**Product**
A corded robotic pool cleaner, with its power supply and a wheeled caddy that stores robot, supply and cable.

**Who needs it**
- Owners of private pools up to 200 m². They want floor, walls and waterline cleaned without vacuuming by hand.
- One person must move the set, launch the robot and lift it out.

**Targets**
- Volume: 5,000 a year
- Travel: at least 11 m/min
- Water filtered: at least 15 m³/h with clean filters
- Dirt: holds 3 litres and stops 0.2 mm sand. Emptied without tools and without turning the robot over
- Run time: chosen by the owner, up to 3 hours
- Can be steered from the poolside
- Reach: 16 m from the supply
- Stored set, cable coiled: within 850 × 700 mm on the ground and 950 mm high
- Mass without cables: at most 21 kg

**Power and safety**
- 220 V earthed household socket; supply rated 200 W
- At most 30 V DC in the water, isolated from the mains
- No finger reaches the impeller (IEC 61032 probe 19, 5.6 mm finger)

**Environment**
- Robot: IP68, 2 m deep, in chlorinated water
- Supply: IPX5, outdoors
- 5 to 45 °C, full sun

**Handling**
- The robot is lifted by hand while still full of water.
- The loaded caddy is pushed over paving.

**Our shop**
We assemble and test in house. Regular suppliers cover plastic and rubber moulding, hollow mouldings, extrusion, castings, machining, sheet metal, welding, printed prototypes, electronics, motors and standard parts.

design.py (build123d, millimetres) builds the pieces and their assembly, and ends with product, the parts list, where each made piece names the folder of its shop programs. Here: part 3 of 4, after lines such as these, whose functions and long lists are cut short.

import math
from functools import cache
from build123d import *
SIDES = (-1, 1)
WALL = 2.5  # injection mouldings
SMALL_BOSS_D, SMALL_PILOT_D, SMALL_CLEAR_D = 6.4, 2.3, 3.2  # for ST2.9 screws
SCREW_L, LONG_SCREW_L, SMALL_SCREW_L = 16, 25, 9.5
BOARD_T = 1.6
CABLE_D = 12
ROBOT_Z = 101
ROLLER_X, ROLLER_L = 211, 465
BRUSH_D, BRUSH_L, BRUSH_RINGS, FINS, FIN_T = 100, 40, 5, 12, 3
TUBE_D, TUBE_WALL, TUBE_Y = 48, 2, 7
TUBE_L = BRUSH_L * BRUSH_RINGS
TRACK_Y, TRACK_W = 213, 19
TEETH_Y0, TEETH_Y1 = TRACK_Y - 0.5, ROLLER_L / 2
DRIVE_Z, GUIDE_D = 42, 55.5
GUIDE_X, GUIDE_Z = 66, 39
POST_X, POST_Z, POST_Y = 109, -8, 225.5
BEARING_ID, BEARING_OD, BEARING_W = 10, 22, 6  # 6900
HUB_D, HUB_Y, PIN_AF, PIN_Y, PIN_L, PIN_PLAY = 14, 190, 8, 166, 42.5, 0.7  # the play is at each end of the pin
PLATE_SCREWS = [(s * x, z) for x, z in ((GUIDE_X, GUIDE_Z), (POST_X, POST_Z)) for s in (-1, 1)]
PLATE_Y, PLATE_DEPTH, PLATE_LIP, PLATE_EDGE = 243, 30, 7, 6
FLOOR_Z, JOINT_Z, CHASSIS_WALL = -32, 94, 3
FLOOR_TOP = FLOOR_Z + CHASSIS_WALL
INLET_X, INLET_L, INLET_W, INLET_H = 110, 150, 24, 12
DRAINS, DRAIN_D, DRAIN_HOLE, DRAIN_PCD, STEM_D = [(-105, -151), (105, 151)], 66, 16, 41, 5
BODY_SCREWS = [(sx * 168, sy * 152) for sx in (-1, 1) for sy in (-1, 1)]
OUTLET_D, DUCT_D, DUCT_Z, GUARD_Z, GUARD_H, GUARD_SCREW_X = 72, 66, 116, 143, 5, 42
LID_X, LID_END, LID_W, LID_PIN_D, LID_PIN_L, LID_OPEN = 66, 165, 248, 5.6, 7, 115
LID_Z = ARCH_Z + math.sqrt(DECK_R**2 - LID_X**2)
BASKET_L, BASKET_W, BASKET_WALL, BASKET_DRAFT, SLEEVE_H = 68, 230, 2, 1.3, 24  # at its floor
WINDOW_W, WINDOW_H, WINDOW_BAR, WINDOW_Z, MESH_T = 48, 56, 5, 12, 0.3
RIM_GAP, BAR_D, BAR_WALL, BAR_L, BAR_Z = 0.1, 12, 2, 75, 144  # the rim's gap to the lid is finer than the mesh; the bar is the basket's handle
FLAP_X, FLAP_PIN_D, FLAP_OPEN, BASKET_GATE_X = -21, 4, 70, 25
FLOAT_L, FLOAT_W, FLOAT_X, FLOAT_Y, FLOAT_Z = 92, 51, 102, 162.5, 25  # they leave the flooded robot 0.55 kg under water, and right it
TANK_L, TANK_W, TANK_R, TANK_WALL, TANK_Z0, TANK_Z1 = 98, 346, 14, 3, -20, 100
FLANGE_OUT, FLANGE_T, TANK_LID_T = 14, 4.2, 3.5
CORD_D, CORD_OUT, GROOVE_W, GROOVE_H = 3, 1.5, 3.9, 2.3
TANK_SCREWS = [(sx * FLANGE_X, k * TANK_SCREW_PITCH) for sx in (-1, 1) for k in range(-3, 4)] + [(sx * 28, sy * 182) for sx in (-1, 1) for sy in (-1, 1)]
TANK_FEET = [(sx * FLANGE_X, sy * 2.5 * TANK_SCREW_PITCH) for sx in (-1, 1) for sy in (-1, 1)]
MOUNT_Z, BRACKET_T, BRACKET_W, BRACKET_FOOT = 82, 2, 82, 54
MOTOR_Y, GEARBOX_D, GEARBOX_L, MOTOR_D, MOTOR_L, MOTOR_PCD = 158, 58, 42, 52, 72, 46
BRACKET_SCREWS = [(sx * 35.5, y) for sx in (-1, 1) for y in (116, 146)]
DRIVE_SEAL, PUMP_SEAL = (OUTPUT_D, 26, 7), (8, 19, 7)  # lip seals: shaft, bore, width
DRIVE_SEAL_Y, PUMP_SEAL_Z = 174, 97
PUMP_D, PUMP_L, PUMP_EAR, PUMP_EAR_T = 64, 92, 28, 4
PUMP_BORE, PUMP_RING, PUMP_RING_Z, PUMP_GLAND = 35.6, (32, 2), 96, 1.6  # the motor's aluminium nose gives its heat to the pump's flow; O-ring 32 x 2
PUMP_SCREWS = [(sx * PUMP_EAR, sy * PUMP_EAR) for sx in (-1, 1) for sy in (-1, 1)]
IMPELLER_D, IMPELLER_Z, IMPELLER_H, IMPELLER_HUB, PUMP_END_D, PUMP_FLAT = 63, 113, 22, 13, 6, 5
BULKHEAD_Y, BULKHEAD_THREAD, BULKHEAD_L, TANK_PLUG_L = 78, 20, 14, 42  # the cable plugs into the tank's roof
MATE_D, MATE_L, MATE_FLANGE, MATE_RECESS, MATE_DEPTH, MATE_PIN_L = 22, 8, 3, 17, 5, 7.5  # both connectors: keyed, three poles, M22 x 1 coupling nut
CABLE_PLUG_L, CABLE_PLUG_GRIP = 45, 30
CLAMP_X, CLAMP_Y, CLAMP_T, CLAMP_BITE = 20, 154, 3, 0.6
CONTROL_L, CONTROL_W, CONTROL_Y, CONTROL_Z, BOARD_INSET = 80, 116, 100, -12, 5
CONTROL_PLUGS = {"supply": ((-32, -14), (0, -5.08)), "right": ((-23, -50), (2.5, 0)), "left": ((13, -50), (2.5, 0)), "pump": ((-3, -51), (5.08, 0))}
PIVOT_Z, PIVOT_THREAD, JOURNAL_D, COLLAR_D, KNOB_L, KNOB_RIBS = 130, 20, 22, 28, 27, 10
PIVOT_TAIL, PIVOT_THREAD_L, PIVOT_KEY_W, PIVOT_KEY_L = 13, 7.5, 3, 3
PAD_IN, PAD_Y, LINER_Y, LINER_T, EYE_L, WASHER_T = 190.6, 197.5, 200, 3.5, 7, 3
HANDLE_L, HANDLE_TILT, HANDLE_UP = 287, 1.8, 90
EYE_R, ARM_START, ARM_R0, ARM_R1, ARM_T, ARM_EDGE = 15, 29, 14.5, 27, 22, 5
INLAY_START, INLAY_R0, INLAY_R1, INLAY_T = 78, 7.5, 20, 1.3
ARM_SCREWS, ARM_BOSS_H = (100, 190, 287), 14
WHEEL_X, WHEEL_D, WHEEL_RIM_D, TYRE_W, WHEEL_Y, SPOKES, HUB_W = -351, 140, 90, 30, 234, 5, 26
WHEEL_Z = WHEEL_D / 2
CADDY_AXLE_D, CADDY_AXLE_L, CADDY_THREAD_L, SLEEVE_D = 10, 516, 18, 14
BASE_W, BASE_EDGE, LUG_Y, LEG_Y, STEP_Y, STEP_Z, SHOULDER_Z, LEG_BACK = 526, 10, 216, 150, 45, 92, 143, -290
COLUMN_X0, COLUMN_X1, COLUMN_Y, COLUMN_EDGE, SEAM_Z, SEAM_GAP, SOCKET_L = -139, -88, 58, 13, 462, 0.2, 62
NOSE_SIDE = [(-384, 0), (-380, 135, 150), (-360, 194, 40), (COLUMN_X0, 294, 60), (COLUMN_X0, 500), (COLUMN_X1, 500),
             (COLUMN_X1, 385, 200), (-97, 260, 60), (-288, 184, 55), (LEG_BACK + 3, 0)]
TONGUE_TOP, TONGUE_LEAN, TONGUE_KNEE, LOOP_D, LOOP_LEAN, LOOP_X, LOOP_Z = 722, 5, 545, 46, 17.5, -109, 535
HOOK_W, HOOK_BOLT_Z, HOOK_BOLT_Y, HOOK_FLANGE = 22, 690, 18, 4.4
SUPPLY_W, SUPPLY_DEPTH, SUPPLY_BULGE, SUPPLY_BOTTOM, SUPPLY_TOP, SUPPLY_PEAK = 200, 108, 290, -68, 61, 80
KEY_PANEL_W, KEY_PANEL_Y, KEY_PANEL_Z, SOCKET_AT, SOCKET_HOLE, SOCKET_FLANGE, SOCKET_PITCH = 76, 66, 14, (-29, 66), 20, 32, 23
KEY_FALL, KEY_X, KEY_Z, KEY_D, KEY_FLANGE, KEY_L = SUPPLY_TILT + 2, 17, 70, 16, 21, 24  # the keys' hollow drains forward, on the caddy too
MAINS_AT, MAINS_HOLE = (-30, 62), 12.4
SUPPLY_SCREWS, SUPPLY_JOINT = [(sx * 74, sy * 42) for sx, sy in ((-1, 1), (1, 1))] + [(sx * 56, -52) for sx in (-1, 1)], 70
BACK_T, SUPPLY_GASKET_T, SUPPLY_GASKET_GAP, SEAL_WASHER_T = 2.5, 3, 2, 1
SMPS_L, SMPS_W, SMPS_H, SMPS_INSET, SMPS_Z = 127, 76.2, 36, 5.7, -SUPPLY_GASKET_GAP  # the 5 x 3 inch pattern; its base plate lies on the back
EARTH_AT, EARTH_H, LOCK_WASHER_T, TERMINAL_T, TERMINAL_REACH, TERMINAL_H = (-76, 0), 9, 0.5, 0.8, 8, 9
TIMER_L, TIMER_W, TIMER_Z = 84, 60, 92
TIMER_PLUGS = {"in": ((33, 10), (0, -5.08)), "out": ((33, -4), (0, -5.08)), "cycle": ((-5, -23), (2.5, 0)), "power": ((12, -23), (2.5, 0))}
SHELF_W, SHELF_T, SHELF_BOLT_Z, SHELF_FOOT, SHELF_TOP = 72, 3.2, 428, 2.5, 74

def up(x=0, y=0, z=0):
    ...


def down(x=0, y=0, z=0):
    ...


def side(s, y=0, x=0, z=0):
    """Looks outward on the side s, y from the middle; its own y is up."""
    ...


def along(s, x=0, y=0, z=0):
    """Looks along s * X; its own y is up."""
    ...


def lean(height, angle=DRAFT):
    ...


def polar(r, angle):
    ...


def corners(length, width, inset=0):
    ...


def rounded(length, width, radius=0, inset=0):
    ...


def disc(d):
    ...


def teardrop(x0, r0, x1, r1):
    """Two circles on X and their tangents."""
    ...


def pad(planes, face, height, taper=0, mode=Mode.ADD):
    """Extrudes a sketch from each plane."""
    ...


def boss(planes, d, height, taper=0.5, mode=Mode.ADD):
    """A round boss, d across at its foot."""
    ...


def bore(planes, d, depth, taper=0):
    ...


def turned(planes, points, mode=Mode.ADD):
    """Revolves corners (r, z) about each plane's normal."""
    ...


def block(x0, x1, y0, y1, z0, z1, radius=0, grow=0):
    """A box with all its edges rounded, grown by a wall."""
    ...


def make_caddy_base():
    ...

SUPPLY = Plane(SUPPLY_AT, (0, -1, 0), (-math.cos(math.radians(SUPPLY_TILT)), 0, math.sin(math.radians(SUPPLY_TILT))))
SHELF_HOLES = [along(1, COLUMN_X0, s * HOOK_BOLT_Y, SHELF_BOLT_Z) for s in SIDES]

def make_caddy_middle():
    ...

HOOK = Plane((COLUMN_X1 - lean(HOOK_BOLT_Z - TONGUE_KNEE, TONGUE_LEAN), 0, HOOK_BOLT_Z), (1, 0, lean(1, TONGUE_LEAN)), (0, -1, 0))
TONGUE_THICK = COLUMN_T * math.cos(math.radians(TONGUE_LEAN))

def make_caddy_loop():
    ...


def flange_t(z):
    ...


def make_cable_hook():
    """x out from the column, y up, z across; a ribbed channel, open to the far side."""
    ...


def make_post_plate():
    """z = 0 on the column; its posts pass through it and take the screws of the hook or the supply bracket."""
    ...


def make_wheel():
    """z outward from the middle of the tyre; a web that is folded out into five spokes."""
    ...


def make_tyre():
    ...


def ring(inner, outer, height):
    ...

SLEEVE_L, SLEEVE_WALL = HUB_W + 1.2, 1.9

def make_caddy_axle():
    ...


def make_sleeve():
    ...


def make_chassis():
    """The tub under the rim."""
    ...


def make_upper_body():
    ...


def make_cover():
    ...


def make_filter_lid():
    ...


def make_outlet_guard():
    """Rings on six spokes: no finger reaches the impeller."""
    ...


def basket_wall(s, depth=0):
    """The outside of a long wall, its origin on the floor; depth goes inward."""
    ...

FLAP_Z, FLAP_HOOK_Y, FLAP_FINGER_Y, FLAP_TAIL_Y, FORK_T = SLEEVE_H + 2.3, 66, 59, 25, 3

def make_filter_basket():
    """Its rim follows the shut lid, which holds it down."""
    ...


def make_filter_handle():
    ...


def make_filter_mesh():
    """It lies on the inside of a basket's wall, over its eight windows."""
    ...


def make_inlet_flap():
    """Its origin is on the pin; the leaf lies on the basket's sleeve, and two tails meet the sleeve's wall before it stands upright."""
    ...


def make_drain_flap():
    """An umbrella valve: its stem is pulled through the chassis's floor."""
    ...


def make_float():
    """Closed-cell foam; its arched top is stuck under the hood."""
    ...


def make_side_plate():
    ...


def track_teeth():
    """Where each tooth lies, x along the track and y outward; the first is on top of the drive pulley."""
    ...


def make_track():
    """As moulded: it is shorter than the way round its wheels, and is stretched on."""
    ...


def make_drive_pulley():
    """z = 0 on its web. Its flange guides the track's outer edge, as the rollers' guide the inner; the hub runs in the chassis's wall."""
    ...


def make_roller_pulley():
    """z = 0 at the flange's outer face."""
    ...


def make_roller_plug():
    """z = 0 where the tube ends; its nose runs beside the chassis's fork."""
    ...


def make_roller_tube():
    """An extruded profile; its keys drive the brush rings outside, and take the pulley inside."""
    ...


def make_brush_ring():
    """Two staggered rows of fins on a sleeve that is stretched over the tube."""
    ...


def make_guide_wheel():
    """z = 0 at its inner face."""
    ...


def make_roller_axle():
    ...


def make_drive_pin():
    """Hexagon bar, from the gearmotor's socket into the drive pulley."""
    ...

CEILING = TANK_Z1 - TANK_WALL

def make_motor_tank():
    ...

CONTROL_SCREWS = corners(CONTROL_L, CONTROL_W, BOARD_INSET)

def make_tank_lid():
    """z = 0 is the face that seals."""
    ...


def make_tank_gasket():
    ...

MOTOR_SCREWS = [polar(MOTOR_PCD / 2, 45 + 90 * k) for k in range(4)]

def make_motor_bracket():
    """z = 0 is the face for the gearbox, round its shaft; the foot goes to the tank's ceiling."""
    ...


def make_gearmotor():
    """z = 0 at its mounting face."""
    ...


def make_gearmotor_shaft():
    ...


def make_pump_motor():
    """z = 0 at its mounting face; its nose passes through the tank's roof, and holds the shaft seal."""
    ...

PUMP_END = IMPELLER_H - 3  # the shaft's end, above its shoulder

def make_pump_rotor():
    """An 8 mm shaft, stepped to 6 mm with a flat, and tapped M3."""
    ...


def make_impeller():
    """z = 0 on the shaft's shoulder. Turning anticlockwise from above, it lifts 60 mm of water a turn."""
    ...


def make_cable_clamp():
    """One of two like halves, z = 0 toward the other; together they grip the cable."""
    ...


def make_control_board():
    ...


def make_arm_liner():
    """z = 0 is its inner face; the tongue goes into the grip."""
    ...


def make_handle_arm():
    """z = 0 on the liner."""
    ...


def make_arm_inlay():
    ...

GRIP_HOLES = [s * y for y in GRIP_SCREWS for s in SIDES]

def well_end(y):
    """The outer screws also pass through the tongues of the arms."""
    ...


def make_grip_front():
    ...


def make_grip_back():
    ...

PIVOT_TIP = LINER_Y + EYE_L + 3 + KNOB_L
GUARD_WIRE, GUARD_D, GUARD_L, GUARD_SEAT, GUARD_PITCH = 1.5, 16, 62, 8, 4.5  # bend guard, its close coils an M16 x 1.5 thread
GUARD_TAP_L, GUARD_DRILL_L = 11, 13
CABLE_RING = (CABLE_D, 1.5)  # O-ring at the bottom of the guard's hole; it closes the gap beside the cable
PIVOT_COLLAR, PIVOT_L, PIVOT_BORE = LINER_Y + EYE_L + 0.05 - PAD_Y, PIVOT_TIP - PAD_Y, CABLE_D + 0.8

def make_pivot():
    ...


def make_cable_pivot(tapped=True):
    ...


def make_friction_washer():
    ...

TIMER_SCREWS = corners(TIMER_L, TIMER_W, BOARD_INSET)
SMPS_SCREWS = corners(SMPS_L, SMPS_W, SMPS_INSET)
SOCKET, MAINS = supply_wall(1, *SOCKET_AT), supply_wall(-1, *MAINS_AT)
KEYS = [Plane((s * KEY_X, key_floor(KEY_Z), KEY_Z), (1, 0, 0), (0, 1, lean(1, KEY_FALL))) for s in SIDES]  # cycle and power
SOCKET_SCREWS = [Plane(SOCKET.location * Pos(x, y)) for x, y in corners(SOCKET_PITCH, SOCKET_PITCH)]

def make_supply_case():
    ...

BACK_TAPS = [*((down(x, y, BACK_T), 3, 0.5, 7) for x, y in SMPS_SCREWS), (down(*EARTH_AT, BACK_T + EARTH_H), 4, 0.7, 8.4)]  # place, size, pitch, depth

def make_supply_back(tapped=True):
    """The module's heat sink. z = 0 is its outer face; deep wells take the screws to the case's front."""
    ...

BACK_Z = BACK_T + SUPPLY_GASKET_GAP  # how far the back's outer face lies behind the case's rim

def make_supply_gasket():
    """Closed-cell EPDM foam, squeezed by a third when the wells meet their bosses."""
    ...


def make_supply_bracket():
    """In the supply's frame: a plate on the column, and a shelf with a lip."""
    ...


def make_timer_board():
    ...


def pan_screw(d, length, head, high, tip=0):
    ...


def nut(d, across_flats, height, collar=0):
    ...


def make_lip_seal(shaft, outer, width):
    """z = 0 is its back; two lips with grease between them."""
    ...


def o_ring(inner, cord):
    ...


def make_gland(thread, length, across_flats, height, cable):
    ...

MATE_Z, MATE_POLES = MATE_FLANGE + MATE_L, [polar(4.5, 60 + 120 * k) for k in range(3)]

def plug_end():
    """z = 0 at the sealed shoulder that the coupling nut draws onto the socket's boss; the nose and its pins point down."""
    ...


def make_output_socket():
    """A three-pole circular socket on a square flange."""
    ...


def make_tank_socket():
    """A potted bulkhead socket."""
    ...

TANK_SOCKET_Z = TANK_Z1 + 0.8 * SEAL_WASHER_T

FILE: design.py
def make_tank_plug():
    """Angled; it is wired to the cable once that is through the pivot."""
    rise = PIVOT_Z - TANK_SOCKET_Z - MATE_Z
    barrel = side(1, 0, 0, rise)
    with BuildPart() as part:
        plug_end()
        turned(up(), [(0, 0), (10.5, 0), (10.5, rise + 11, 3), (0, rise + 11)])
        turned(barrel, [(0, 0), (9.5, 0), (9.5, TANK_PLUG_L - 16), (11, TANK_PLUG_L - 16), (11, TANK_PLUG_L, 3), (0, TANK_PLUG_L)])
        bore(barrel.offset(TANK_PLUG_L - CABLE_PLUG_GRIP), CABLE_D, CABLE_PLUG_GRIP)
    return part.part


def make_socket_gasket():
    with BuildPart() as part:
        pad(up(), rounded(SOCKET_FLANGE, SOCKET_FLANGE, 4), SEAL_WASHER_T)
        bore(up(), SOCKET_HOLE, SEAL_WASHER_T)
        bore([up(x, y) for x, y in corners(SOCKET_PITCH, SOCKET_PITCH)], 3.2, SEAL_WASHER_T)
    return part.part


def make_cable_plug():
    """Mates with the output socket; the cable enters from above."""
    with BuildPart() as part:
        plug_end()
        turned(up(), [(0, 0), (10.5, 0), (10.5, CABLE_PLUG_L - 24), (8, CABLE_PLUG_L), (0, CABLE_PLUG_L)])
        bore(down(z=CABLE_PLUG_L), CABLE_D, CABLE_PLUG_GRIP)
    return part.part


MAINS_LEAD_D, MAINS_PLUG_D, MAINS_SLEEVE_L, MAINS_SLEEVE_Z = 7, 36.6, 64, 10


def make_mains_plug():
    """An angled CEE 7/7 plug, moulded over its lead, which enters along -x."""
    sleeve, r = along(1, 0, 0, MAINS_SLEEVE_Z), MAINS_PLUG_D / 2
    with BuildPart() as part:
        turned(up(), [(0, 0), (13, 0, 7), (15, 19), (r, 20, 0.5), (r, 38, 1), (0, 38)])
        turned(sleeve, [(0, 0), (9, 0), (8, 30), (6.5, 34), (5.5, MAINS_SLEEVE_L, 1), (0, MAINS_SLEEVE_L)])
        boss([up(0, s * 9.5, 38) for s in SIDES], 4.8, 19, 0)
        bore(sleeve, MAINS_LEAD_D, MAINS_SLEEVE_L)
    return part.part


KEY_THREAD_L = 14


def make_key():
    """A push button with a lit ring."""
    r = KEY_D / 2
    with BuildPart() as part:
        turned(up(), [(0, -KEY_L), (7, -KEY_L), (7, -KEY_THREAD_L), (r, -KEY_THREAD_L), (r, 0), (KEY_FLANGE / 2, 0), (KEY_FLANGE / 2, 1), (r, 2), (6, 2), (6, 2.6), (0, 2.6)])
    return part.part


def make_power_module():
    """An enclosed switch-mode unit on its base plate."""
    with BuildPart() as part:
        pad(up(), rounded(SMPS_L, SMPS_W, 2), 2)
        pad(up(), rounded(SMPS_L - 22, SMPS_W - 2, 2), SMPS_H)
        pad([up(s * (SMPS_L / 2 - 6)) for s in SIDES], rounded(11, 30), 14)  # terminals: mains at one end, 24 V at the other
        bore([up(x, y) for x, y in SMPS_SCREWS], SMALL_CLEAR_D, 2)
    return part.part


def make_earth_lug():
    """A ring terminal, its barrel bent upright; it takes both earth wires."""
    with BuildPart() as part:
        pad(up().rotated((0, 0, 90)), teardrop(0, 4, TERMINAL_REACH, 2.9), TERMINAL_T)
        boss(up(0, TERMINAL_REACH), 5.6, TERMINAL_H, 0)
        bore(up(), 4.3, TERMINAL_T)
    return part.part


def make_bend_guard():
    """Close coils screw into the cable pivot; open ones carry the cable out."""
    way = Edge.make_helix(GUARD_PITCH, GUARD_PITCH, (GUARD_D - GUARD_WIRE) / 2 - 0.02, (0, 0, GUARD_SEAT))
    turn = Solid.sweep(Plane(way @ 0, z_dir=way % 0) * disc(GUARD_WIRE - 0.1), way, is_frenet=True)
    with BuildPart() as part:
        add(ring(GUARD_D - 2 * GUARD_WIRE, GUARD_D, GUARD_SEAT + 1))
        add([turn.moved(Pos(0, 0, k * GUARD_PITCH)) for k in range(round((GUARD_L - GUARD_SEAT) / GUARD_PITCH))])
    return part.part


def make_desiccant():
    with BuildPart() as part:
        add(block(-30, 30, -35, 35, 0, 14, 5))
    return part.part


# ---------------------------------------------------------------- places

ROBOT = Pos(0, 0, ROBOT_Z)
HANDLE = ROBOT * Pos(0, 0, PIVOT_Z) * Rot(0, HANDLE_TILT, 0)
ENDS = [ROBOT * Rot(0, 0, 180), ROBOT]  # front and rear
BASKETS = [end * Pos(INLET_X, 0, FLOOR_TOP) for end in ENDS]
ROLLERS = [(s, e) for s in SIDES for e in SIDES]  # left (near) and right, front and rear
CONTROL = ROBOT * Pos(0, CONTROL_Y, CONTROL_Z)
TIMER = SUPPLY.location * down(z=TIMER_Z).location
LIFT_WAY, LIFT = (0.96, 0, 0.28), 560  # the robot comes off the caddy backward and upward


def on(base, plane):
    return base * plane.location


def roller(s, e, y):
    """A place on a half roller, turned so that its pulley's grooves meet the track's teeth."""
    x = -s * e * ROLLER_X
    tooth = min(track_teeth(), key=lambda p: (p.origin - Vector(x * 1.2, 0)).length).origin
    return on(ROBOT, side(s, y, e * ROLLER_X)) * Rot(0, 0, math.degrees(math.atan2(tooth.Y, tooth.X - x)) - 90)


def arm(s, y, x=0):
    return on(HANDLE, Plane((x, s * y, 0), (1, 0, 0), (0, s, 0)))


EARTH_LUG = up(*EARTH_AT, SMPS_Z + EARTH_H + LOCK_WASHER_T)
CABLE_PLUG = up(-70, 135, 515)
NOSE_FOOT, NOSE_HEAD = (Vector(x, 0, z) for x, z, _ in NOSE_SIDE[2:4])
NOSE_TOP = Plane(NOSE_FOOT, NOSE_HEAD - NOSE_FOOT, (NOSE_HEAD - NOSE_FOOT).cross(Vector(0, 1, 0)))
MAINS_PLUG = Plane(NOSE_TOP.location * Pos(100, -53, MAINS_PLUG_D / 2) * Rot(0, 0, 10) * along(1).location)  # it lies on the nose

if __name__ == "__main__":
    screw, small_screw = pan_screw(4.2, SCREW_L, 8, 3.5, 3.3), pan_screw(2.9, SMALL_SCREW_L, 5.5, 2.4, 2.2)
    inner_ring, outer_ring = ring(BEARING_ID, 13.6, BEARING_W), ring(13.7, BEARING_OD, BEARING_W)
    bearing_places = [on(ROBOT, side(s, POST_Y - BEARING_W, e * GUIDE_X, GUIDE_Z)) for s, e in ROLLERS] + [on(ROBOT, side(s, TEETH_Y1 - BEARING_W, 0, DRIVE_Z)) for s in SIDES]
    motors = [on(ROBOT, side(s, MOTOR_Y, 0, DRIVE_Z)) for s in SIDES]
    supply = SUPPLY.location

    def spread(piece, places):
        return [place * piece for place in places]

    assembly = Compound(children=[
        Location() * make_caddy_base(),  # Caddy base-1
        Location() * make_caddy_middle(),  # Caddy middle-1
        Location() * make_caddy_loop(),  # Caddy loop-1
        HOOK.location * make_cable_hook(),  # Cable hook-1
        *spread(make_post_plate(), [on(HOOK.location, Plane((-TONGUE_THICK, 0, 0), (0, 0, 1), (-1, 0, 0))), along(1, COLUMN_X1, 0, SHELF_BOLT_Z).location]),  # Post plate
        *spread(screw, [on(HOOK.location, along(1, flange_t(z), 0, z)) for z in (-HOOK_BOLT_Y, HOOK_BOLT_Y)]),  # Hook screw

        side(1, 0, WHEEL_X, WHEEL_Z).location * make_caddy_axle(),  # Caddy axle-1
        *spread(make_sleeve(), [side(s, LUG_Y, WHEEL_X, WHEEL_Z).location for s in SIDES]),  # Sleeve
        *spread(make_wheel(), [side(s, WHEEL_Y, WHEEL_X, WHEEL_Z).location for s in SIDES]),  # Wheel
        *spread(make_tyre(), [side(s, WHEEL_Y, WHEEL_X, WHEEL_Z).location for s in SIDES]),  # Tyre
        *spread(ring(10.5, 20, 2), [side(s, LUG_Y + SLEEVE_L, WHEEL_X, WHEEL_Z).location for s in SIDES]),  # Axle washer
        *spread(nut(10, 16, 8.4, 3), [side(s, LUG_Y + SLEEVE_L + 2, WHEEL_X, WHEEL_Z).location for s in SIDES]),  # Axle nut
        supply * make_supply_bracket(),  # Supply bracket-1
        *spread(screw, [along(-1, *tuple(p.offset(-SHELF_FOOT).origin)).location for p in SHELF_HOLES]),  # Bracket screw

        supply * make_supply_case(),  # Supply case-1
        on(supply, up(z=-BACK_Z)) * make_supply_back(),  # Supply back-1
        on(supply, up(z=-(SUPPLY_GASKET_T + SUPPLY_GASKET_GAP) / 2)) * make_supply_gasket(),  # Supply gasket-1
        *spread(ring(4.2, 8.5, SEAL_WASHER_T), [on(supply, down(x, y, SUPPLY_JOINT - WALL + 0.1)) for x, y in SUPPLY_SCREWS]),  # Sealing washer
        *spread(screw, [on(supply, down(x, y, SUPPLY_JOINT - WALL - 0.8 * SEAL_WASHER_T)) for x, y in SUPPLY_SCREWS]),  # Supply screw
        on(supply, up(z=SMPS_Z)) * make_power_module(),  # Power module-1
        *spread(pan_screw(3, 8, 5.6, 2.4), [on(supply, up(x, y, SMPS_Z + 2)) for x, y in SMPS_SCREWS]),  # Module screw
        on(supply, up(*EARTH_AT, SMPS_Z + EARTH_H)) * ring(4.3, 8, LOCK_WASHER_T),  # Earth lock washer-1
        on(supply, EARTH_LUG) * make_earth_lug(),  # Earth lug-1
        on(supply, EARTH_LUG.offset(TERMINAL_T)) * pan_screw(4, 8, 8, 3.1),  # Earth screw-1
        TIMER * make_timer_board(),  # Timer board-1
        *spread(small_screw, [TIMER * Pos(x, y, BOARD_T) for x, y in TIMER_SCREWS]),  # Timer screw
        *spread(ring(KEY_D, KEY_FLANGE, SEAL_WASHER_T), [on(supply, p.offset(-0.1 * SEAL_WASHER_T)) for p in KEYS]),  # Key gasket
        on(supply, KEYS[0].offset(0.8 * SEAL_WASHER_T)) * make_key(),  # Cycle key-1
        on(supply, KEYS[1].offset(0.8 * SEAL_WASHER_T)) * make_key(),  # Power key-1
        *spread(nut(KEY_D, 19, 3), [on(supply, p.offset(-WALL - 3)) for p in KEYS]),  # Key nut
        on(supply, SOCKET.offset(-0.1 * SEAL_WASHER_T)) * make_socket_gasket(),  # Socket gasket-1
        on(supply, SOCKET.offset(0.8 * SEAL_WASHER_T)) * make_output_socket(),  # Output socket-1
        *spread(ring(3, 6, SEAL_WASHER_T), [on(supply, p.offset(3 + 0.7 * SEAL_WASHER_T)) for p in SOCKET_SCREWS]),  # Socket washer
        *spread(pan_screw(3, 10, 5.6, 2.4), [on(supply, p.offset(3 + 1.6 * SEAL_WASHER_T)) for p in SOCKET_SCREWS]),  # Socket screw
        *spread(nut(3, 5.5, 2.4), [on(supply, p.offset(-WALL - 2.4)) for p in SOCKET_SCREWS]),  # Socket nut
        on(supply, MAINS) * make_gland(12, 8, 15, 20, 7.2),  # Mains gland-1
        on(supply, MAINS.offset(-WALL - 4)) * nut(12, 17, 4),  # Mains gland nut-1
        MAINS_PLUG.location * make_mains_plug(),  # Mains plug-1
        CABLE_PLUG.location * make_cable_plug(),  # Cable plug-1

        ROBOT * make_chassis(),  # Chassis-1
        *spread(make_drain_flap(), [ROBOT * Pos(x, y, FLOOR_Z) for x, y in DRAINS]),  # Drain flap
        *spread(make_float(), [end * Pos(0, s * FLOAT_Y) for end in ENDS for s in SIDES]),  # Float
        ROBOT * make_motor_tank(),  # Motor tank-1
        ROBOT * Pos(0, 0, TANK_Z0) * make_tank_lid(),  # Tank lid-1
        ROBOT * Pos(0, 0, TANK_Z0 + GROOVE_H / 2) * make_tank_gasket(),  # Tank gasket-1
        *spread(screw, [on(ROBOT, down(x, y, TANK_Z0 - TANK_LID_T)) for x, y in TANK_SCREWS]),  # Tank screw
        *spread(screw, [on(ROBOT, down(x, y, TANK_Z0 - TANK_LID_T - WALL)) for x, y in TANK_FEET]),  # Foot screw
        *spread(make_lip_seal(*DRIVE_SEAL), [on(ROBOT, side(s, DRIVE_SEAL_Y, 0, DRIVE_Z)) for s in SIDES]),  # Drive seal
        ROBOT * Pos(0, 0, PUMP_SEAL_Z) * make_lip_seal(*PUMP_SEAL),  # Pump seal-1
        *spread(make_gearmotor(), motors),  # Gearmotor
        *spread(make_gearmotor_shaft(), motors),  # Gearmotor shaft
        *spread(make_motor_bracket(), motors),  # Motor bracket
        *spread(pan_screw(4, 10, 8, 3.1), [m * Pos(x, y, BRACKET_T) for m in motors for x, y in MOTOR_SCREWS]),  # Thread lock screw
        *spread(screw, [on(ROBOT, down(x, s * y, MOUNT_Z - BRACKET_T)) for s in SIDES for x, y in BRACKET_SCREWS]),  # Mount screw
        ROBOT * Pos(0, 0, MOUNT_Z) * make_pump_motor(),  # Pump motor-1
        ROBOT * Pos(0, 0, MOUNT_Z) * make_pump_rotor(),  # Pump rotor-1
        ROBOT * Pos(0, 0, PUMP_RING_Z) * o_ring(*PUMP_RING),  # Pump O-ring-1
        *spread(screw, [on(ROBOT, down(x, y, MOUNT_Z - PUMP_EAR_T)) for x, y in PUMP_SCREWS]),  # Pump screw
        ROBOT * Pos(0, 0, IMPELLER_Z) * make_impeller(),  # Impeller-1
        ROBOT * Pos(0, 0, IMPELLER_Z + IMPELLER_H) * pan_screw(3, 10, 5.6, 2.4),  # Impeller thread lock screw-1
        CONTROL * make_control_board(),  # Control board-1
        *spread(small_screw, [CONTROL * Pos(x, y, BOARD_T) for x, y in CONTROL_SCREWS]),  # Board screw
        ROBOT * Pos(0, -120, TANK_Z0) * make_desiccant(),  # Desiccant-1
        ROBOT * Pos(0, BULKHEAD_Y, TANK_Z1 - 0.1 * SEAL_WASHER_T) * ring(BULKHEAD_THREAD, 27, SEAL_WASHER_T),  # Tank socket gasket-1
        ROBOT * Pos(0, BULKHEAD_Y, TANK_SOCKET_Z) * make_tank_socket(),  # Tank socket-1
        ROBOT * Pos(0, BULKHEAD_Y, CEILING - 6) * nut(BULKHEAD_THREAD, 26, 6),  # Tank socket nut-1
        ROBOT * Pos(0, BULKHEAD_Y, TANK_SOCKET_Z + MATE_Z) * make_tank_plug(),  # Tank plug-1
        *spread(make_cable_clamp(), [on(ROBOT, way(0, CLAMP_Y, PIVOT_Z)) for way in (down, up)]),  # Cable clamp
        *spread(screw, [ROBOT * Pos(s * CLAMP_X, CLAMP_Y, PIVOT_Z + CLAMP_T) for s in SIDES]),  # Clamp screw

        *spread(make_roller_axle(), [on(ROBOT, side(1, 0, e * ROLLER_X)) for e in SIDES]),  # Roller axle
        *spread(make_roller_tube(), [roller(s, e, TUBE_Y) for s, e in ROLLERS]),  # Roller tube
        *spread(make_roller_plug(), [roller(s, e, TUBE_Y) for s, e in ROLLERS]),  # Roller plug
        *spread(make_roller_pulley(), [roller(s, e, TEETH_Y0) for s, e in ROLLERS]),  # Roller pulley
        *spread(make_brush_ring(), [roller(s, e, TUBE_Y + (k + 0.5) * BRUSH_L) for s, e in ROLLERS for k in range(BRUSH_RINGS)]),  # Brush ring
        *spread(make_drive_pin(), [on(ROBOT, side(s, PIN_Y + PIN_PLAY, 0, DRIVE_Z)) for s in SIDES]),  # Drive pin
        *spread(make_drive_pulley(), [on(ROBOT, side(s, TEETH_Y0, 0, DRIVE_Z)) for s in SIDES]),  # Drive pulley
        *spread(make_guide_wheel(), [on(ROBOT, side(s, TEETH_Y0, e * GUIDE_X, GUIDE_Z)) for s, e in ROLLERS]),  # Guide wheel
        *spread(inner_ring, bearing_places),  # Bearing inner ring
        *spread(outer_ring, bearing_places),  # Bearing outer ring
        *spread(make_track(), [on(ROBOT, side(s, TRACK_Y)) for s in SIDES]),  # Track
        *spread(make_side_plate(), [on(ROBOT, side(s, PLATE_Y)) for s in SIDES]),  # Side plate
        *spread(screw, [on(ROBOT, side(s, POST_Y + WALL, x, z)) for s in SIDES for x, z in PLATE_SCREWS]),  # Plate screw

        ROBOT * make_upper_body(),  # Upper body-1
        ROBOT * make_cover(),  # Cover-1
        *spread(pan_screw(4.2, LONG_SCREW_L, 8, 3.5, 3.3), [on(ROBOT, down(x, y, JOINT_Z - CHASSIS_WALL)) for x, y in BODY_SCREWS]),  # Cover screw
        ROBOT * Pos(0, 0, GUARD_Z) * make_outlet_guard(),  # Outlet guard-1
        *spread(small_screw, [ROBOT * Pos(s * GUARD_SCREW_X, 0, GUARD_Z + 2) for s in SIDES]),  # Guard screw
        *spread(make_filter_lid(), ENDS),  # Filter lid
        *spread(make_filter_basket(), BASKETS),  # Filter basket
        *spread(make_filter_mesh(), [on(b, basket_wall(s, BASKET_WALL + MESH_T)) for b in BASKETS for s in SIDES]),  # Filter mesh
        *spread(make_filter_handle(), [on(b, along(1, -BAR_L / 2, 0, BAR_Z)) for b in BASKETS]),  # Filter handle
        *spread(make_inlet_flap(), [b * Pos(FLAP_X, 0, FLAP_Z) for b in BASKETS]),  # Inlet flap

        *spread(make_arm_liner(), [arm(s, LINER_Y) for s in SIDES]),  # Arm liner
        *spread(make_handle_arm(), [arm(s, LINER_Y + LINER_T) for s in SIDES]),  # Handle arm
        *spread(make_arm_inlay(), [arm(s, LINER_Y + LINER_T + ARM_T - INLAY_T) for s in SIDES]),  # Arm inlay
        *spread(screw, [arm(s, LINER_Y + LINER_T + ARM_BOSS_H + WALL, x) for s in SIDES for x in ARM_SCREWS]),  # Arm screw
        HANDLE * make_grip_front(),  # Grip front-1
        HANDLE * make_grip_back(),  # Grip back-1
        *spread(screw, [on(HANDLE, along(-1, well_end(y) - WALL, y)) for y in GRIP_HOLES]),  # Grip screw
        on(ROBOT, side(-1, PAD_Y, 0, PIVOT_Z)) * make_pivot(),  # Pivot-1
        on(ROBOT, side(1, PAD_Y, 0, PIVOT_Z)) * make_cable_pivot(),  # Cable pivot-1
        *spread(nut(PIVOT_THREAD, 26, 6), [on(ROBOT, side(s, PAD_IN - 6, 0, PIVOT_Z)) for s in SIDES]),  # Pivot nut
        *spread(make_friction_washer(), [on(ROBOT, side(s, (PAD_Y + LINER_Y - WASHER_T) / 2, 0, PIVOT_Z)) for s in SIDES]),  # Friction washer
        on(ROBOT, side(1, PIVOT_TIP - (GUARD_TAP_L + GUARD_DRILL_L) / 2, 0, PIVOT_Z)) * o_ring(*CABLE_RING),  # Cable ring-1
        on(ROBOT, side(1, PIVOT_TIP - GUARD_SEAT, 0, PIVOT_Z)) * make_bend_guard(),  # Bend guard-1
    ])

    def made(folder, material, finish, **more):
        return {"folder": folder, "material": material, "finish": finish, **more}

    def thread(d, pitch, z0, z1, male=False, x=0, y=0):
        return {"male": male, "d": d, "pitch": pitch, "from": [x, y, z0], "to": [x, y, z1]}

    def stainless(name):
        return {"bought": name, "material": "stainless steel 316", "finish": "stainless steel"}

    def copies(name, *numbers):
        return [f"{name}-{n}" for n in numbers]

    def every(name, count, first=1):
        return copies(name, *range(first, first + count))

    def spot(place, x=0, y=0, z=0):
        return [round(v, 2) for v in (place * Pos(x, y, z)).position]

    def way(place, x=0, y=0, z=1):
        return [round(v, 4) for v in (place * Pos(x, y, z)).position - place.position]

    WHITE, DARK, PALE, BLACK, NATURAL = "#f0eaee plastic", "#3c3940 plastic", "#d6d3de plastic", "#161618 plastic", "#e8e4da plastic"
    BIG, SMALL = stainless(f"TAPPING 4.2x{SCREW_L}"), stainless(f"TAPPING 2.9x{SMALL_SCREW_L}")
    GEARMOTOR = "DC gear motor 24 V 25 W brushed, 75:1, 40 rpm, 3 N m, with Hall encoder, thermal protector, suppression capacitors and 8 mm hexagon socket"
    PUMP_MOTOR = "pump motor 24 V 100 W brushed, 2800 rpm, 0.34 N m, on two 608 bearings, with water-cooled hard-anodised end shield, thermal protector and suppression capacitors"
    LOCK_NUT = {"bought": "gland lock nut M20 x 1.5", "material": "PA6", "finish": NATURAL, "threads": [thread(20, 1.5, 0, 6)]}
    socket_thread, plug_thread = thread(MATE_D, 1, MATE_FLANGE, MATE_Z, True), thread(MATE_D, 1, 1 - MATE_L, 0)
    key = {"finish": BLACK, "grams": 12, "threads": [thread(KEY_D, 1, -KEY_THREAD_L, 0, True)]}
    pivot_thread = [thread(PIVOT_THREAD, 1.5, -PIVOT_TAIL, PIVOT_THREAD_L - PIVOT_TAIL, True)]

    pieces = {
        "Caddy base": made("caddy_base", "HDPE", WHITE),
        "Caddy middle": made("caddy_middle", "HDPE", WHITE),
        "Caddy loop": made("caddy_loop", "HDPE", WHITE),
        "Cable hook": made("cable_hook", "ASA", WHITE),
        "Post plate": made("post_plate", "PP", WHITE),
        "Hook screw": BIG,
        "Caddy axle": made("caddy_axle", "stainless steel 303", "stainless steel",
                           threads=[thread(CADDY_AXLE_D, 1.5, s * CADDY_AXLE_L / 2, s * (CADDY_AXLE_L / 2 - CADDY_THREAD_L), True) for s in SIDES]),
        "Sleeve": made("sleeve", "PP", BLACK),
        "Wheel": made("wheel", "PP", BLACK),
        "Tyre": made("tyre", "rubber EPDM", "black rubber"),
        "Axle washer": stainless("ISO7089 M10"),
        "Axle nut": stainless("ISO7040 M10"),
        "Supply bracket": made("supply_bracket", "ASA", WHITE),
        "Bracket screw": BIG,
        "Supply case": made("supply_case", "PC-ABS V0", WHITE),
        "Supply back": made("supply_back", "aluminium A380", "#f0eaee paint",
                            threads=[thread(d, pitch, p.origin.Z, p.origin.Z - depth, False, p.origin.X, p.origin.Y) for p, d, pitch, depth in BACK_TAPS]),
        "Supply gasket": made("supply_gasket", "foam", "white foam"),
        "Sealing washer": {"bought": "sealing washer 4.2 x 8.5 x 1 EPDM", "material": "rubber EPDM", "finish": "black rubber"},
        "Supply screw": BIG,
        "Power module": {"bought": "switch-mode power supply 220 V to 24 V 200 W (300 W for 5 s), cooled by its base plate, isolated, with mains fuse, thermal cut-out and earth terminal",
                         "finish": "aluminium", "grams": 450},
        "Module screw": {"bought": "ISO7045 M3x8"},
        "Earth lock washer": {"bought": "serrated lock washer M4, DIN 6798 A", "material": "spring steel", "finish": "zinc steel"},
        "Earth lug": {"bought": "crimp ring terminal M4, tinned", "material": "copper", "finish": "tin"},
        "Earth screw": {"bought": "ISO7045 M4x8"},
        "Timer board": made("timer_board", "FR4", "green"),
        "Timer screw": SMALL,
        "Key gasket": {"bought": "sealing washer 16 x 21 x 1 EPDM", "material": "rubber EPDM", "finish": "black rubber"},
        "Cycle key": {"bought": "sealed push button switch 16 mm IP67, with three-colour lit ring of bare LEDs, common cathode", **key},
        "Power key": {"bought": "sealed latching push button switch 16 mm IP67 24 V, with lit ring", **key},
        "Key nut": {"bought": "panel nut M16 x 1", "material": "PA6", "finish": BLACK, "threads": [thread(KEY_D, 1, 0, 3)]},
        "Output socket": {"bought": "flanged circular socket, 3 poles, keyed, M22 x 1 coupling, 25 A, IP67", "finish": BLACK, "grams": 25},
        "Socket gasket": {"bought": "flat gasket for flanged socket, 1 mm NBR", "material": "rubber NBR", "finish": "black rubber"},
        "Socket washer": {"bought": "sealing washer 3 x 6 x 1 EPDM", "material": "rubber EPDM", "finish": "black rubber"},
        "Socket screw": stainless("ISO7045 M3x10"),
        "Socket nut": stainless("ISO4032 M3"),
        "Mains gland": {"bought": "cable gland M12 x 1.5 IP68 with sealing ring", "material": "PA6", "finish": BLACK, "threads": [thread(12, 1.5, -8, 0, True)]},
        "Mains gland nut": {"bought": "gland lock nut M12 x 1.5", "material": "PA6", "finish": BLACK, "threads": [thread(12, 1.5, 0, 4)]},
        "Mains plug": {"bought": "angled moulded mains plug CEE 7/7 16 A", "finish": BLACK, "grams": 45},
        "Cable plug": {"bought": "circular cable plug, 3 poles, keyed, M22 x 1 coupling, 25 A, IP67", "finish": BLACK, "grams": 35, "threads": [plug_thread]},
        "Chassis": made("chassis", "ABS", "#232226 plastic"),
        "Drain flap": made("drain_flap", "silicone", "black rubber"),
        "Float": made("float", "foam", "white foam"),
        "Motor tank": made("motor_tank", "PBT-GF30", BLACK),
        "Tank lid": made("tank_lid", "PBT-GF30", BLACK),
        "Tank gasket": made("tank_gasket", "rubber NBR", "black rubber"),
        "Tank screw": BIG,
        "Foot screw": BIG,
        "Drive seal": {"bought": "twin-lip shaft seal 15 x 26 x 7 NBR, stainless spring", "material": "rubber NBR", "finish": "black rubber"},
        "Pump seal": {"bought": "twin-lip shaft seal 8 x 19 x 7 NBR, stainless spring", "material": "rubber NBR", "finish": "black rubber"},
        "Gearmotor": {"bought": GEARMOTOR, "finish": "zinc steel", "grams": 1200, "threads": [thread(4, 0.7, 0, -10, False, x, y) for x, y in MOTOR_SCREWS]},
        "Gearmotor shaft": {"bought": GEARMOTOR, "material": "stainless steel 316", "finish": "stainless steel", "grams": 55},
        "Motor bracket": made("motor_bracket", "galvanised steel DX51D", "zinc steel"),
        "Thread lock screw": {"bought": "ISO7045 M4x10"},  # set with thread locker, as is the impeller's
        "Mount screw": BIG,
        "Pump motor": {"bought": PUMP_MOTOR, "finish": "aluminium", "grams": 900},
        "Pump O-ring": {"bought": "ORING 32x2", "material": "rubber NBR", "finish": "black rubber"},
        "Pump rotor": {"bought": PUMP_MOTOR, "material": "stainless steel 316", "finish": "stainless steel", "grams": 550,
                       "threads": [thread(3, 0.5, IMPELLER_Z - MOUNT_Z + PUMP_END, IMPELLER_Z - MOUNT_Z + PUMP_END - 9)]},
        "Pump screw": BIG,
        "Impeller": made("impeller", "PP-GF30", NATURAL),
        "Impeller thread lock screw": stainless("ISO7045 M3x10"),
        "Control board": made("control_board", "FR4", "green"),
        "Board screw": SMALL,
        "Desiccant": {"bought": "silica gel sachet 40 g, self-adhesive", "finish": "#c9a46c paper", "grams": 40},
        "Tank socket gasket": {"bought": "sealing washer 20 x 27 x 1 EPDM", "material": "rubber EPDM", "finish": "black rubber"},
        "Tank socket": {"bought": "bulkhead circular socket M20 x 1.5, 3 poles, keyed, 25 A, IP68", "finish": BLACK, "grams": 20,
                        "threads": [thread(BULKHEAD_THREAD, 1.5, -BULKHEAD_L, 0, True), socket_thread]},
        "Tank socket nut": LOCK_NUT,
        "Tank plug": {"bought": "angled circular cable plug, 3 poles, keyed, 25 A, IP68, with screw terminals and gland", "finish": BLACK, "grams": 40, "threads": [plug_thread]},
        "Cable clamp": made("cable_clamp", "acetal (POM)", "#e6c832 plastic"),
        "Clamp screw": BIG,
        "Roller axle": made("roller_axle", "stainless steel 316", "stainless steel"),
        "Roller tube": made("roller_tube", "PVC", "grey plastic"),
        "Roller plug": made("roller_plug", "acetal (POM)", NATURAL),
        "Roller pulley": made("roller_pulley", "acetal (POM)", NATURAL),
        "Brush ring": made("brush_ring", "rubber EPDM", "#6a5f88 rubber"),
        "Drive pin": made("drive_pin", "stainless steel 316", "stainless steel"),
        "Drive pulley": made("drive_pulley", "acetal (POM)", NATURAL),
        "Guide wheel": made("guide_wheel", "acetal (POM)", NATURAL),
        "Bearing inner ring": stainless("BEARING 6900"),
        "Bearing outer ring": stainless("BEARING 6900"),
        "Track": made("track", "TPU", "#b5ab9f rubber"),
        "Side plate": made("side_plate", "ASA", DARK),
        "Plate screw": BIG,
        "Upper body": made("upper_body", "ASA", "#332f35 plastic"),
        "Cover": made("cover", "ASA", "#e9e2e0 plastic"),
        "Cover screw": stainless(f"TAPPING 4.2x{LONG_SCREW_L}"),
        "Outlet guard": made("outlet_guard", "ASA", WHITE),
        "Guard screw": SMALL,
        "Filter lid": made("filter_lid", "PC", "#2a5c9e plastic"),
        "Filter basket": made("filter_basket", "PP", NATURAL),
        "Filter mesh": {"bought": "woven PP filter mesh 180 micron, cut to size", "material": "PP", "finish": "white fabric", "grams": 4, "flexible": True},
        "Filter handle": made("filter_handle", "PP", NATURAL),
        "Inlet flap": made("inlet_flap", "TPE", "grey rubber"),
        "Arm liner": made("arm_liner", "ASA", PALE),
        "Handle arm": made("handle_arm", "ASA", DARK),
        "Arm inlay": made("arm_inlay", "ASA", PALE),
        "Arm screw": BIG,
        "Grip front": made("grip_front", "ASA", PALE),
        "Grip back": made("grip_back", "ASA", DARK),
        "Grip screw": BIG,
        "Pivot": made("pivot", "acetal (POM)", WHITE, threads=pivot_thread),
        "Cable pivot": made("cable_pivot", "acetal (POM)", WHITE, threads=[*pivot_thread, thread(GUARD_D, GUARD_WIRE, PIVOT_L - GUARD_TAP_L, PIVOT_L)]),
        "Pivot nut": LOCK_NUT,
        "Friction washer": made("friction_washer", "rubber EPDM", "black rubber"),
        "Cable ring": {"bought": "ORING 12x1.5", "material": "rubber NBR", "finish": "black rubber"},
        "Bend guard": stainless("coil spring bend guard for 12 mm cable") | {"threads": [thread(GUARD_D, GUARD_WIRE, 0, GUARD_SEAT, True)]},
    }

    NAMES = {-1: "left", 1: "right"}
    ROLLER_NAMES = [f"{NAMES[s]} {'front' if e < 0 else 'rear'}" for s, e in ROLLERS]
    handle = [*every("Arm liner", 2), *every("Handle arm", 2), *every("Arm inlay", 2), *every("Arm screw", 6), "Grip front-1", "Grip back-1", *every("Grip screw", 4)]
    robot_counts = {"Chassis": 1, "Drain flap": 2, "Float": 4, "Motor tank": 1, "Tank lid": 1, "Tank gasket": 1, "Tank screw": len(TANK_SCREWS), "Foot screw": 4, "Drive seal": 2,
                    "Pump seal": 1, "Gearmotor": 2, "Motor bracket": 2, "Thread lock screw": 8, "Mount screw": 8, "Pump motor": 1, "Pump screw": 4, "Control board": 1, "Board screw": 4,
                    "Desiccant": 1, "Pump O-ring": 1, "Tank socket gasket": 1, "Tank socket": 1, "Tank socket nut": 1, "Tank plug": 1,
                    "Cable clamp": 2, "Clamp screw": 2, "Roller axle": 2, "Bearing inner ring": 6, "Track": 2, "Side plate": 2, "Plate screw": 8,
                    "Upper body": 1, "Cover": 1, "Cover screw": 4, "Outlet guard": 1, "Guard screw": 2, "Pivot": 1, "Cable pivot": 1, "Pivot nut": 2, "Friction washer": 2, "Cable ring": 1, "Bend guard": 1}
    bodies = {"caddy": ["Caddy base-1"], "robot": [c for name, count in robot_counts.items() for c in every(name, count)],
              "impeller": ["Pump rotor-1", "Impeller-1", "Impeller thread lock screw-1"], "handle": handle}
    joins = [["Pump seal-1", "Pump motor-1", "press"], ["Cable ring-1", "Cable pivot-1", "press"], ["Desiccant-1", "Tank lid-1", "glue"],
             ["Grip front-1", "Grip back-1", "glue"],  # solvent cement makes one beam of the two shells
             ["Supply case-1", "Supply bracket-1", "rests"]]  # the claws on its back keep it from tipping off
    joints = [{"name": "lift off", "type": "slide", "on": "caddy", "moves": "robot", "at": spot(ROBOT), "axis": list(LIFT_WAY), "range": [0, LIFT], "loose": True},
              {"name": "impeller", "type": "hinge", "on": "robot", "moves": "impeller", "at": spot(ROBOT, z=IMPELLER_Z), "axis": [0, 0, 1]},
              {"name": "handle", "type": "hinge", "on": "robot", "moves": "handle", "at": spot(HANDLE), "axis": [0, -1, 0], "range": [0, 180 + 2 * HANDLE_TILT],
               "holds_by": ["Friction washer-1", "Arm liner-1"]}]
    couples, stops, drives = [], [], [{"joint": "impeller", "by": ["Pump motor-1", "Pump rotor-1"], "rated": 0.34, "peak": 0.8, "speed": 2800 * 6}]

    def hinge(name, parent, place, **more):
        joints.append({"name": name, "type": "hinge", "on": parent, "moves": name, "at": spot(place), "axis": [0, 1, 0], **more})

    for n, s in enumerate(SIDES, 1):
        drive, wheel, end = f"{NAMES[s]} drive", f"{NAMES[s]} wheel", "front" if s < 0 else "rear"
        bodies[wheel] = [f"Wheel-{n}", f"Tyre-{n}"]
        bodies[drive] = [f"Gearmotor shaft-{n}", f"Drive pin-{n}", f"Drive pulley-{n}", f"Bearing outer ring-{4 + n}"]
        bodies[f"{end} lid"], bodies[f"{end} flap"] = [f"Filter lid-{n}"], [f"Inlet flap-{n}"]
        bodies[f"{end} filter"] = [f"Filter basket-{n}", f"Filter handle-{n}", *every("Filter mesh", 2, 2 * n - 1)]
        hinge(wheel, "caddy", Pos(WHEEL_X, s * WHEEL_Y, WHEEL_Z))
        hinge(drive, "robot", ROBOT * Pos(0, s * TRACK_Y, DRIVE_Z))
        hinge(f"{end} lid", "robot", ROBOT * Pos(s * LID_X, 0, LID_Z), axis=[0, -s, 0], range=[0, LID_OPEN], holds_by=[f"Filter lid-{n}", "Cover-1"])
        joints.append({"name": f"{end} filter", "type": "slide", "on": "robot", "moves": f"{end} filter", "at": spot(BASKETS[n - 1]), "axis": [0, 0, 1], "range": [0, 210],
                       "comes_out": True, "holds_by": "hand", "after": {f"{end} lid": LID_OPEN}})
        hinge(f"{end} flap", f"{end} filter", BASKETS[n - 1] * Pos(FLAP_X, 0, FLAP_Z), axis=[0, -s, 0], range=[0, FLAP_OPEN], holds_by="load")
        stops.append({"joint": f"{end} flap", "at": FLAP_OPEN, "between": [f"Inlet flap-{n}", f"Filter basket-{n}"]})
        drives.append({"joint": drive, "by": [f"Gearmotor-{n}", f"Gearmotor shaft-{n}"], "rated": 3, "peak": 6, "speed": 40 * 6})  # 12.6 m/min at the brushes
        joins += [[f"Tyre-{n}", f"Wheel-{n}", "press"], [f"Drive seal-{n}", "Motor tank-1", "press"], [f"Drain flap-{n}", "Chassis-1", "snap"],
                  [f"Bearing outer ring-{4 + n}", f"Drive pulley-{n}", "snap"], [f"Arm inlay-{n}", f"Handle arm-{n}", "glue"],
                  *([other, f"Filter basket-{n}", "weld"] for other in bodies[f"{end} filter"][1:])]  # ultrasonic
    for n, ((s, e), name) in enumerate(zip(ROLLERS, ROLLER_NAMES), 1):
        brushes, k = every("Brush ring", BRUSH_RINGS, (n - 1) * BRUSH_RINGS + 1), 1 + (s > 0)
        bodies[f"{name} roller"] = [f"Roller tube-{n}", f"Roller plug-{n}", f"Roller pulley-{n}", *brushes]
        bodies[f"{name} guide"] = [f"Guide wheel-{n}", f"Bearing outer ring-{n}"]
        hinge(f"{name} roller", "robot", ROBOT * Pos(e * ROLLER_X, s * (TUBE_Y + TUBE_L / 2), 0))
        hinge(f"{name} guide", "robot", ROBOT * Pos(e * GUIDE_X, s * POST_Y, GUIDE_Z))
        couples += [{"follows": f"{name} roller", "drive": f"{NAMES[s]} drive", "between": [f"Roller pulley-{n}", f"Drive pulley-{k}"], "belt": f"Track-{k}"},
                    {"follows": f"{name} guide", "drive": f"{NAMES[s]} drive", "between": [f"Guide wheel-{n}", f"Drive pulley-{k}"], "belt": f"Track-{k}", "crossed": True}]
        joins += [*([b, f"Roller tube-{n}", "press"] for b in brushes),
                  [f"Bearing outer ring-{n}", f"Guide wheel-{n}", "snap"], [f"Float-{n}", "Upper body-1", "glue"]]

    # ---- cables
    def cable(d, finish, *points):
        """Points are (body, place) or (body, place, direction); without one the cable runs on toward the next point."""
        spots, through = [Vector(*p[1]) for p in points], []
        for k, p in enumerate(points):
            heading = Vector(*p[2]) if len(p) > 2 else (spots[min(k + 1, len(spots) - 1)] - spots[k]).normalized() + (spots[k] - spots[max(k - 1, 0)]).normalized() if 0 < k < len(spots) - 1 else spots[min(k + 1, len(spots) - 1)] - spots[max(k - 1, 0)]
            through.append([p[0], [round(v, 2) for v in spots[k]], [round(v, 3) for v in heading.normalized()]])
        return {"d": d, "finish": finish, "through": through}

    def lead(d, colour, body, frame, *points):
        """A wire whose points (x, y, z), with or without a direction, lie in one frame."""
        return cable(d, f"{colour} plastic", *((body, spot(frame, *p[:3]), *([way(frame, *p[3])] if len(p) > 3 else [])) for p in points))

    def control_pin(plug, k):
        (x, y), (dx, dy) = CONTROL_PLUGS[plug]
        return x + k * dx, CONTROL_Y + y + k * dy, CONTROL_Z + BOARD_T

    def timer_pin(plug, k):
        (x, y), (dx, dy) = TIMER_PLUGS[plug]
        return x + k * dx, -y - k * dy, TIMER_Z - BOARD_T

    UP, DOWN, FAR, NEAR = (0, 0, 1), (0, 0, -1), (0, 1, 0), (0, -1, 0)
    coil, hook_top = [], HOOK_BOLT_Z + 16
    layers = [[38 - 13 * k for k in range(9)], [-59 + 13.5 * k for k in range(8)], [22, -2]]  # 18 m, out and back along the hook
    for turn, (layer, x) in enumerate((layer, x) for layer, row in enumerate(layers) for x in row):
        top = hook_top + lean(x - HOOK.origin.X, TONGUE_LEAN) + 22 + 12 * layer
        half, bottom = 78 + 15 * layer + 7 * math.sin(2.4 * turn), (452, 426, 418)[layer] - 0.32 * (x + 66) + 9 * math.cos(1.7 * turn)
        coil += [((x, 0, top), FAR), ((x - 2, half, top - 125), DOWN), ((x - 6, half - 3, bottom + 95), DOWN), ((x - 9 + 5 * math.sin(turn), 0, bottom), NEAR),
                 ((x - 4, 3 - half, bottom + 95), UP), ((x + (-6, 2, -12)[layer], -half, top - 125), UP)]

    # Mains 220 V, 1 A: plug, lead, gland, power module (fuse, thermal cut-out); the earth goes to its own lug and screw on the cast back, and on to the module.
    # 24 V, 7.4 A (191 W) with all drives at their ratings and 10 A (258 W, for seconds) at their limits: power module, timer board (fuse, output switch), socket, plug,
    # floating cable, tank plug and socket, control board. The module is trimmed up by the 1.8 V that the cable loses.
    # The cable has two cores of 2.5 mm2 and one of 0.5 mm2 for data, in a jacket of foamed PE that floats it
    # On the control board: pump, 5.3 A at 78 %, by a MOSFET and its two leads; a comparator chops it at 6.2 A from the supply, and the freewheel diode carries the rest of its peak;
    # each gearmotor, 1 A and limited to 1.85 A, by a DRV8870 and its two leads; each Hall encoder, 5 V from the board's regulator, by a three-core lead;
    # the tilt sensor sits on the board, and the leak electrodes reach down from it toward the tank's lid.
    # The leads in the tank and in the supply have slack, so that the lid and the back come off far enough to unplug them.
    # The latching power key (four wires) lies in the output switch's gate, and cuts all drives without the processor; its ring is lit while the output is live.
    # The cycle key (five wires) picks 1, 2 or 3 hours; its ring shows them by its colour, and flashes for a fault.
    # The 315 MHz receiver sits on the timer board; the remote, a bought hand unit, is packed apart and left out
    cables = [cable(CABLE_D, "#2f6fd0 plastic", *(("robot", spot(ROBOT, 0, y, PIVOT_Z), FAR) for y in (BULKHEAD_Y + TANK_PLUG_L - CABLE_PLUG_GRIP, CLAMP_Y, PAD_Y, PIVOT_TIP + GUARD_L - GUARD_SEAT)),
                    ("caddy", (65, 362, 226), (1, 0, 0)), ("caddy", (160, 275, 258)), ("caddy", (148, 130, 285)), ("caddy", (104, 20, 360)), ("caddy", (84, -22, 520)),
                    ("caddy", (62, -62, 670), UP), ("caddy", (53, 0, 748), FAR), ("caddy", (40, 80, 640), DOWN), ("caddy", (12, 90, 420)), ("caddy", (32, 0, 298), NEAR),
                    ("caddy", (62, -78, 380)), ("caddy", (64, -100, 520), UP), ("caddy", (50, -84, 650)), *(("caddy", *p) for p in coil),
                    ("caddy", (-26, 0, 760), FAR), ("caddy", (-56, 122, 670)), *(("caddy", spot(CABLE_PLUG.location, z=z), DOWN) for z in (CABLE_PLUG_L, CABLE_PLUG_L - CABLE_PLUG_GRIP)))]
    cables.append(cable(MAINS_LEAD_D, "black rubber", *(("caddy", spot(on(supply, MAINS), z=z), way(on(supply, MAINS))) for z in (-20, 20)), ("caddy", (-250, 170, 318)), ("caddy", (-312, 168, 296)),
                        *(("caddy", p) for p in ((-340, 118, 299), (-312, 68, 300), (-256, 68, 294), (-228, 112, 286), (-262, 146, 272), (-298, 104, 276), (-297, 50, 262))),
                        *(("caddy", spot(MAINS_PLUG.location, x, 0, MAINS_SLEEVE_Z), way(MAINS_PLUG.location, -1, 0, 0)) for x in (MAINS_SLEEVE_L, 1))))
    FORE, AFT = (-1, 0, 0), (1, 0, 0)
    lug_x, lug_y, lug_z = EARTH_LUG.from_local_coords((0, TERMINAL_REACH, TERMINAL_H))
    for k, colour in enumerate(("red", "black", "yellow")):
        x, y, z = control_pin("supply", k)
        lane = BULKHEAD_Y - 4 * (k - 1)
        cables.append(lead(2.6, colour, "robot", ROBOT, (0, lane, TANK_SOCKET_Z - BULKHEAD_L, DOWN), (-14, lane, 73, FORE), (-36, lane + 8, 56), (-38, y + 40, 38, DOWN), (-37, y + 22, 20, NEAR),
                           (x, y, z + 10, DOWN)))
        x, y, z = timer_pin("out", k)
        cables.append(lead(2.6, colour, "caddy", supply, (x, y, z - 10, DOWN), (x + 14, y - 6, 66 - 3 * k), (x + 28, SOCKET_AT[0] + 10, 68 - 3.5 * k), (85, SOCKET_AT[0], SOCKET_AT[1] + 4 - 4 * k, AFT)))
    for k, colour in enumerate(("brown", "blue", "green")):
        y, terminal = MAINS_AT[0] + 2.2 * (k - 1), (-SMPS_L / 2 + 5, 8 * (k - 1))
        end, end_z = ((lug_x - 1.1, lug_y), lug_z) if colour == "green" else (terminal, SMPS_Z + 14)
        cables.append(lead(2, colour, "caddy", supply, (20 - SUPPLY_W / 2, y, MAINS_AT[1], AFT), (-36, y, 62, AFT), (-14 - 2.2 * k, y + 22, 62, FAR), (-36, 14 - 2.2 * k, 60, FORE), (*end, 40, DOWN), (*end, end_z, DOWN)))
    cables.append(lead(2, "green", "caddy", supply, (lug_x + 1.1, lug_y, lug_z, UP), ((lug_x + 1.1 + terminal[0]) / 2, lug_y, lug_z + 8, AFT), (*terminal, lug_z, DOWN), (*terminal, SMPS_Z + 14, DOWN)))
    cap_y, cap_z = MOTOR_Y - GEARBOX_L - MOTOR_L + 4.5, DRIVE_Z - 16
    for k, pin, d, colour in ((0, 0, 1.8, "red"), (1, 2, 2.4, "white"), (2, 4, 1.8, "black")):
        u, level = 4 * (k - 1), 5 + 2.6 * k
        x, y, z = control_pin("right", pin)
        cables.append(lead(d, colour, "robot", ROBOT, (u, cap_y, cap_z, DOWN), (u, cap_y + 18, level, FAR), (u + 5, 105, level, FAR), ((u + x) / 2, 118, level, FORE), (x - 4, 105, level, NEAR),
                           (x, y + 12, level, NEAR), (x, y, level - 11, DOWN), (x, y, z, DOWN)))
        x, y, z = control_pin("left", pin)
        lane = 36 + 2.8 * k
        cables.append(lead(d, colour, "robot", ROBOT, (u, -cap_y, cap_z, DOWN), (u + 16, -cap_y, level + 4, AFT), (lane, -cap_y + 20, level, FAR), (lane, 78, level, FAR), ((lane + x) / 2 - 2, 91, level, FORE),
                           (x - 4, 78, level, NEAR), (x, y + 12, level, NEAR), (x, y, level - 11, DOWN), (x, y, z, DOWN)))
    for k, colour in enumerate(("red", "black")):
        x, y, z = control_pin("pump", k)
        out = (*polar(1, 45 + 8 * k), 0)
        cables.append(lead(2.2, colour, "robot", ROBOT, (*polar(PUMP_D / 2, 45 + 8 * k), 22, out), (34 - 3 * k, 56, 21, FAR), (34 - 3 * k, 112, 12, FAR), (18, 128 - 3 * k, 8, FORE), (x, 112, 7, NEAR),
                           (x, y + 12, 9, NEAR), (x, y, z + 8, DOWN), (x, y, z, DOWN)))
        x, y, z = timer_pin("in", k)
        cables.append(lead(2.6, colour, "caddy", supply, (SMPS_L / 2 - 5, y, SMPS_Z + 14, UP), (SMPS_L / 2 - 5, y, 38, UP), (SMPS_L / 2 - 17, y, 49, FORE), (10, y, 47.5, FORE), (-2, y, 59, UP), (10, y, 70, AFT),
                           (x - 12, y, 69, AFT), (x, y, z - 10, UP)))
    for plug, place, colours in (("cycle", KEYS[0], ("white", "black", "red", "green", "blue")), ("power", KEYS[1], ("white", "yellow", "red", "black"))):
        for k, colour in enumerate(colours):
            (x, y, z), tail = timer_pin(plug, k), tuple(place.from_local_coords((2.5 * (k - (len(colours) - 1) / 2), 0, 0.8 * SEAL_WASHER_T - KEY_L)))
            cables.append(lead(1.2, colour, "caddy", supply, (*tail, NEAR), (x, y, z - 9, UP), (x, y, z, UP)))

    # ---- order of assembly; the floating cable is threaded through guard and pivot of the finished top, and wired to its tank plug there; the leads are plugged in as each cover closes
    def put(names, heading=None, travel=30, **more):
        names = [names] if isinstance(names, str) else names
        return {"put": names, **({"from": list(heading), "travel": travel} if heading else {}), **more}

    def group(name, *steps):
        return {"group": name, "steps": list(steps)}

    def both(name, travel=30, count=1, inward=1):
        """The copies of the left side, then those of the right."""
        return [put(every(name, count, 1 + count * n), (0, s * inward, 0), travel) for n, s in enumerate(SIDES)]

    def bearing(n):
        return [f"Bearing inner ring-{n}", f"Bearing outer ring-{n}"]

    def half_roller(n, s):
        return group(f"half roller {n}", put(f"Roller tube-{n}"), put(f"Roller plug-{n}", (0, -s, 0)),
                     *(put(b, (0, s, 0), TUBE_L + 10) for b in every("Brush ring", BRUSH_RINGS, (n - 1) * BRUSH_RINGS + 1)), put(f"Roller pulley-{n}", (0, s, 0)))

    tank = [put("Motor tank-1"), *both("Drive seal", 12), put("Tank socket gasket-1", UP, 10), put("Tank socket-1", UP, 20), put("Tank socket nut-1", DOWN, 120)]
    drive_steps, robot_top, wheels = [], [], []
    for n, s in enumerate(SIDES, 1):
        out = (0, s, 0)
        tank += [group(f"motor {n}", put([f"Gearmotor-{n}", f"Gearmotor shaft-{n}"]), put(f"Motor bracket-{n}", out, 90), put(every("Thread lock screw", 4, 4 * n - 3), out, 15)),
                 {"put": [f"@motor {n}"], "path": [[0, -20 * s, 0], [0, 0, -130]]}, put(every("Mount screw", 4, 4 * n - 3), DOWN, 120)]
        drive_steps[:0] = [half_roller(n, -1), half_roller(n + 2, 1), group(f"roller {n}", put(f"Roller axle-{n}"), put(f"@half roller {n}", NEAR, 250), put(f"@half roller {n + 2}", FAR, 250)),
                           put(f"@roller {n}", DOWN, 90)]
        drive_steps += [put(f"Drive pin-{n}", out, 60), put(f"Track-{n}", out), group(f"drive pulley {n}", put(f"Drive pulley-{n}"), put(bearing(4 + n), out, 12)), put(f"@drive pulley {n}", out, 50)]
        for g in (2 * n - 1, 2 * n):
            drive_steps += [group(f"guide {g}", put(f"Guide wheel-{g}"), put(bearing(g), out, 20)), put(f"@guide {g}", out)]
        drive_steps += [put(f"Side plate-{n}", out, 40), put(every("Plate screw", 4, 4 * n - 3), out, 35)]
        robot_top += [group(f"filter {n}", put(f"Filter basket-{n}"), *({"put": [f"Filter mesh-{2 * n - 1 + k}"], "path": [[-s * t * 6, 0, 0], [0, 0, 190]]} for k, t in enumerate(SIDES)),
                            put(f"Inlet flap-{n}", UP, 190), put(f"Filter handle-{n}", (s, 0, 0), BAR_L + 5)), put(f"@filter {n}", UP, 210), put(f"Filter lid-{n}", UP)]
        wheels += [put(f"Sleeve-{n}", out, 50), group(f"wheel {n}", put(f"Wheel-{n}"), put(f"Tyre-{n}", out, 40)), put(f"@wheel {n}", out, 50), put(f"Axle washer-{n}", out, 20), put(f"Axle nut-{n}", out, 20)]
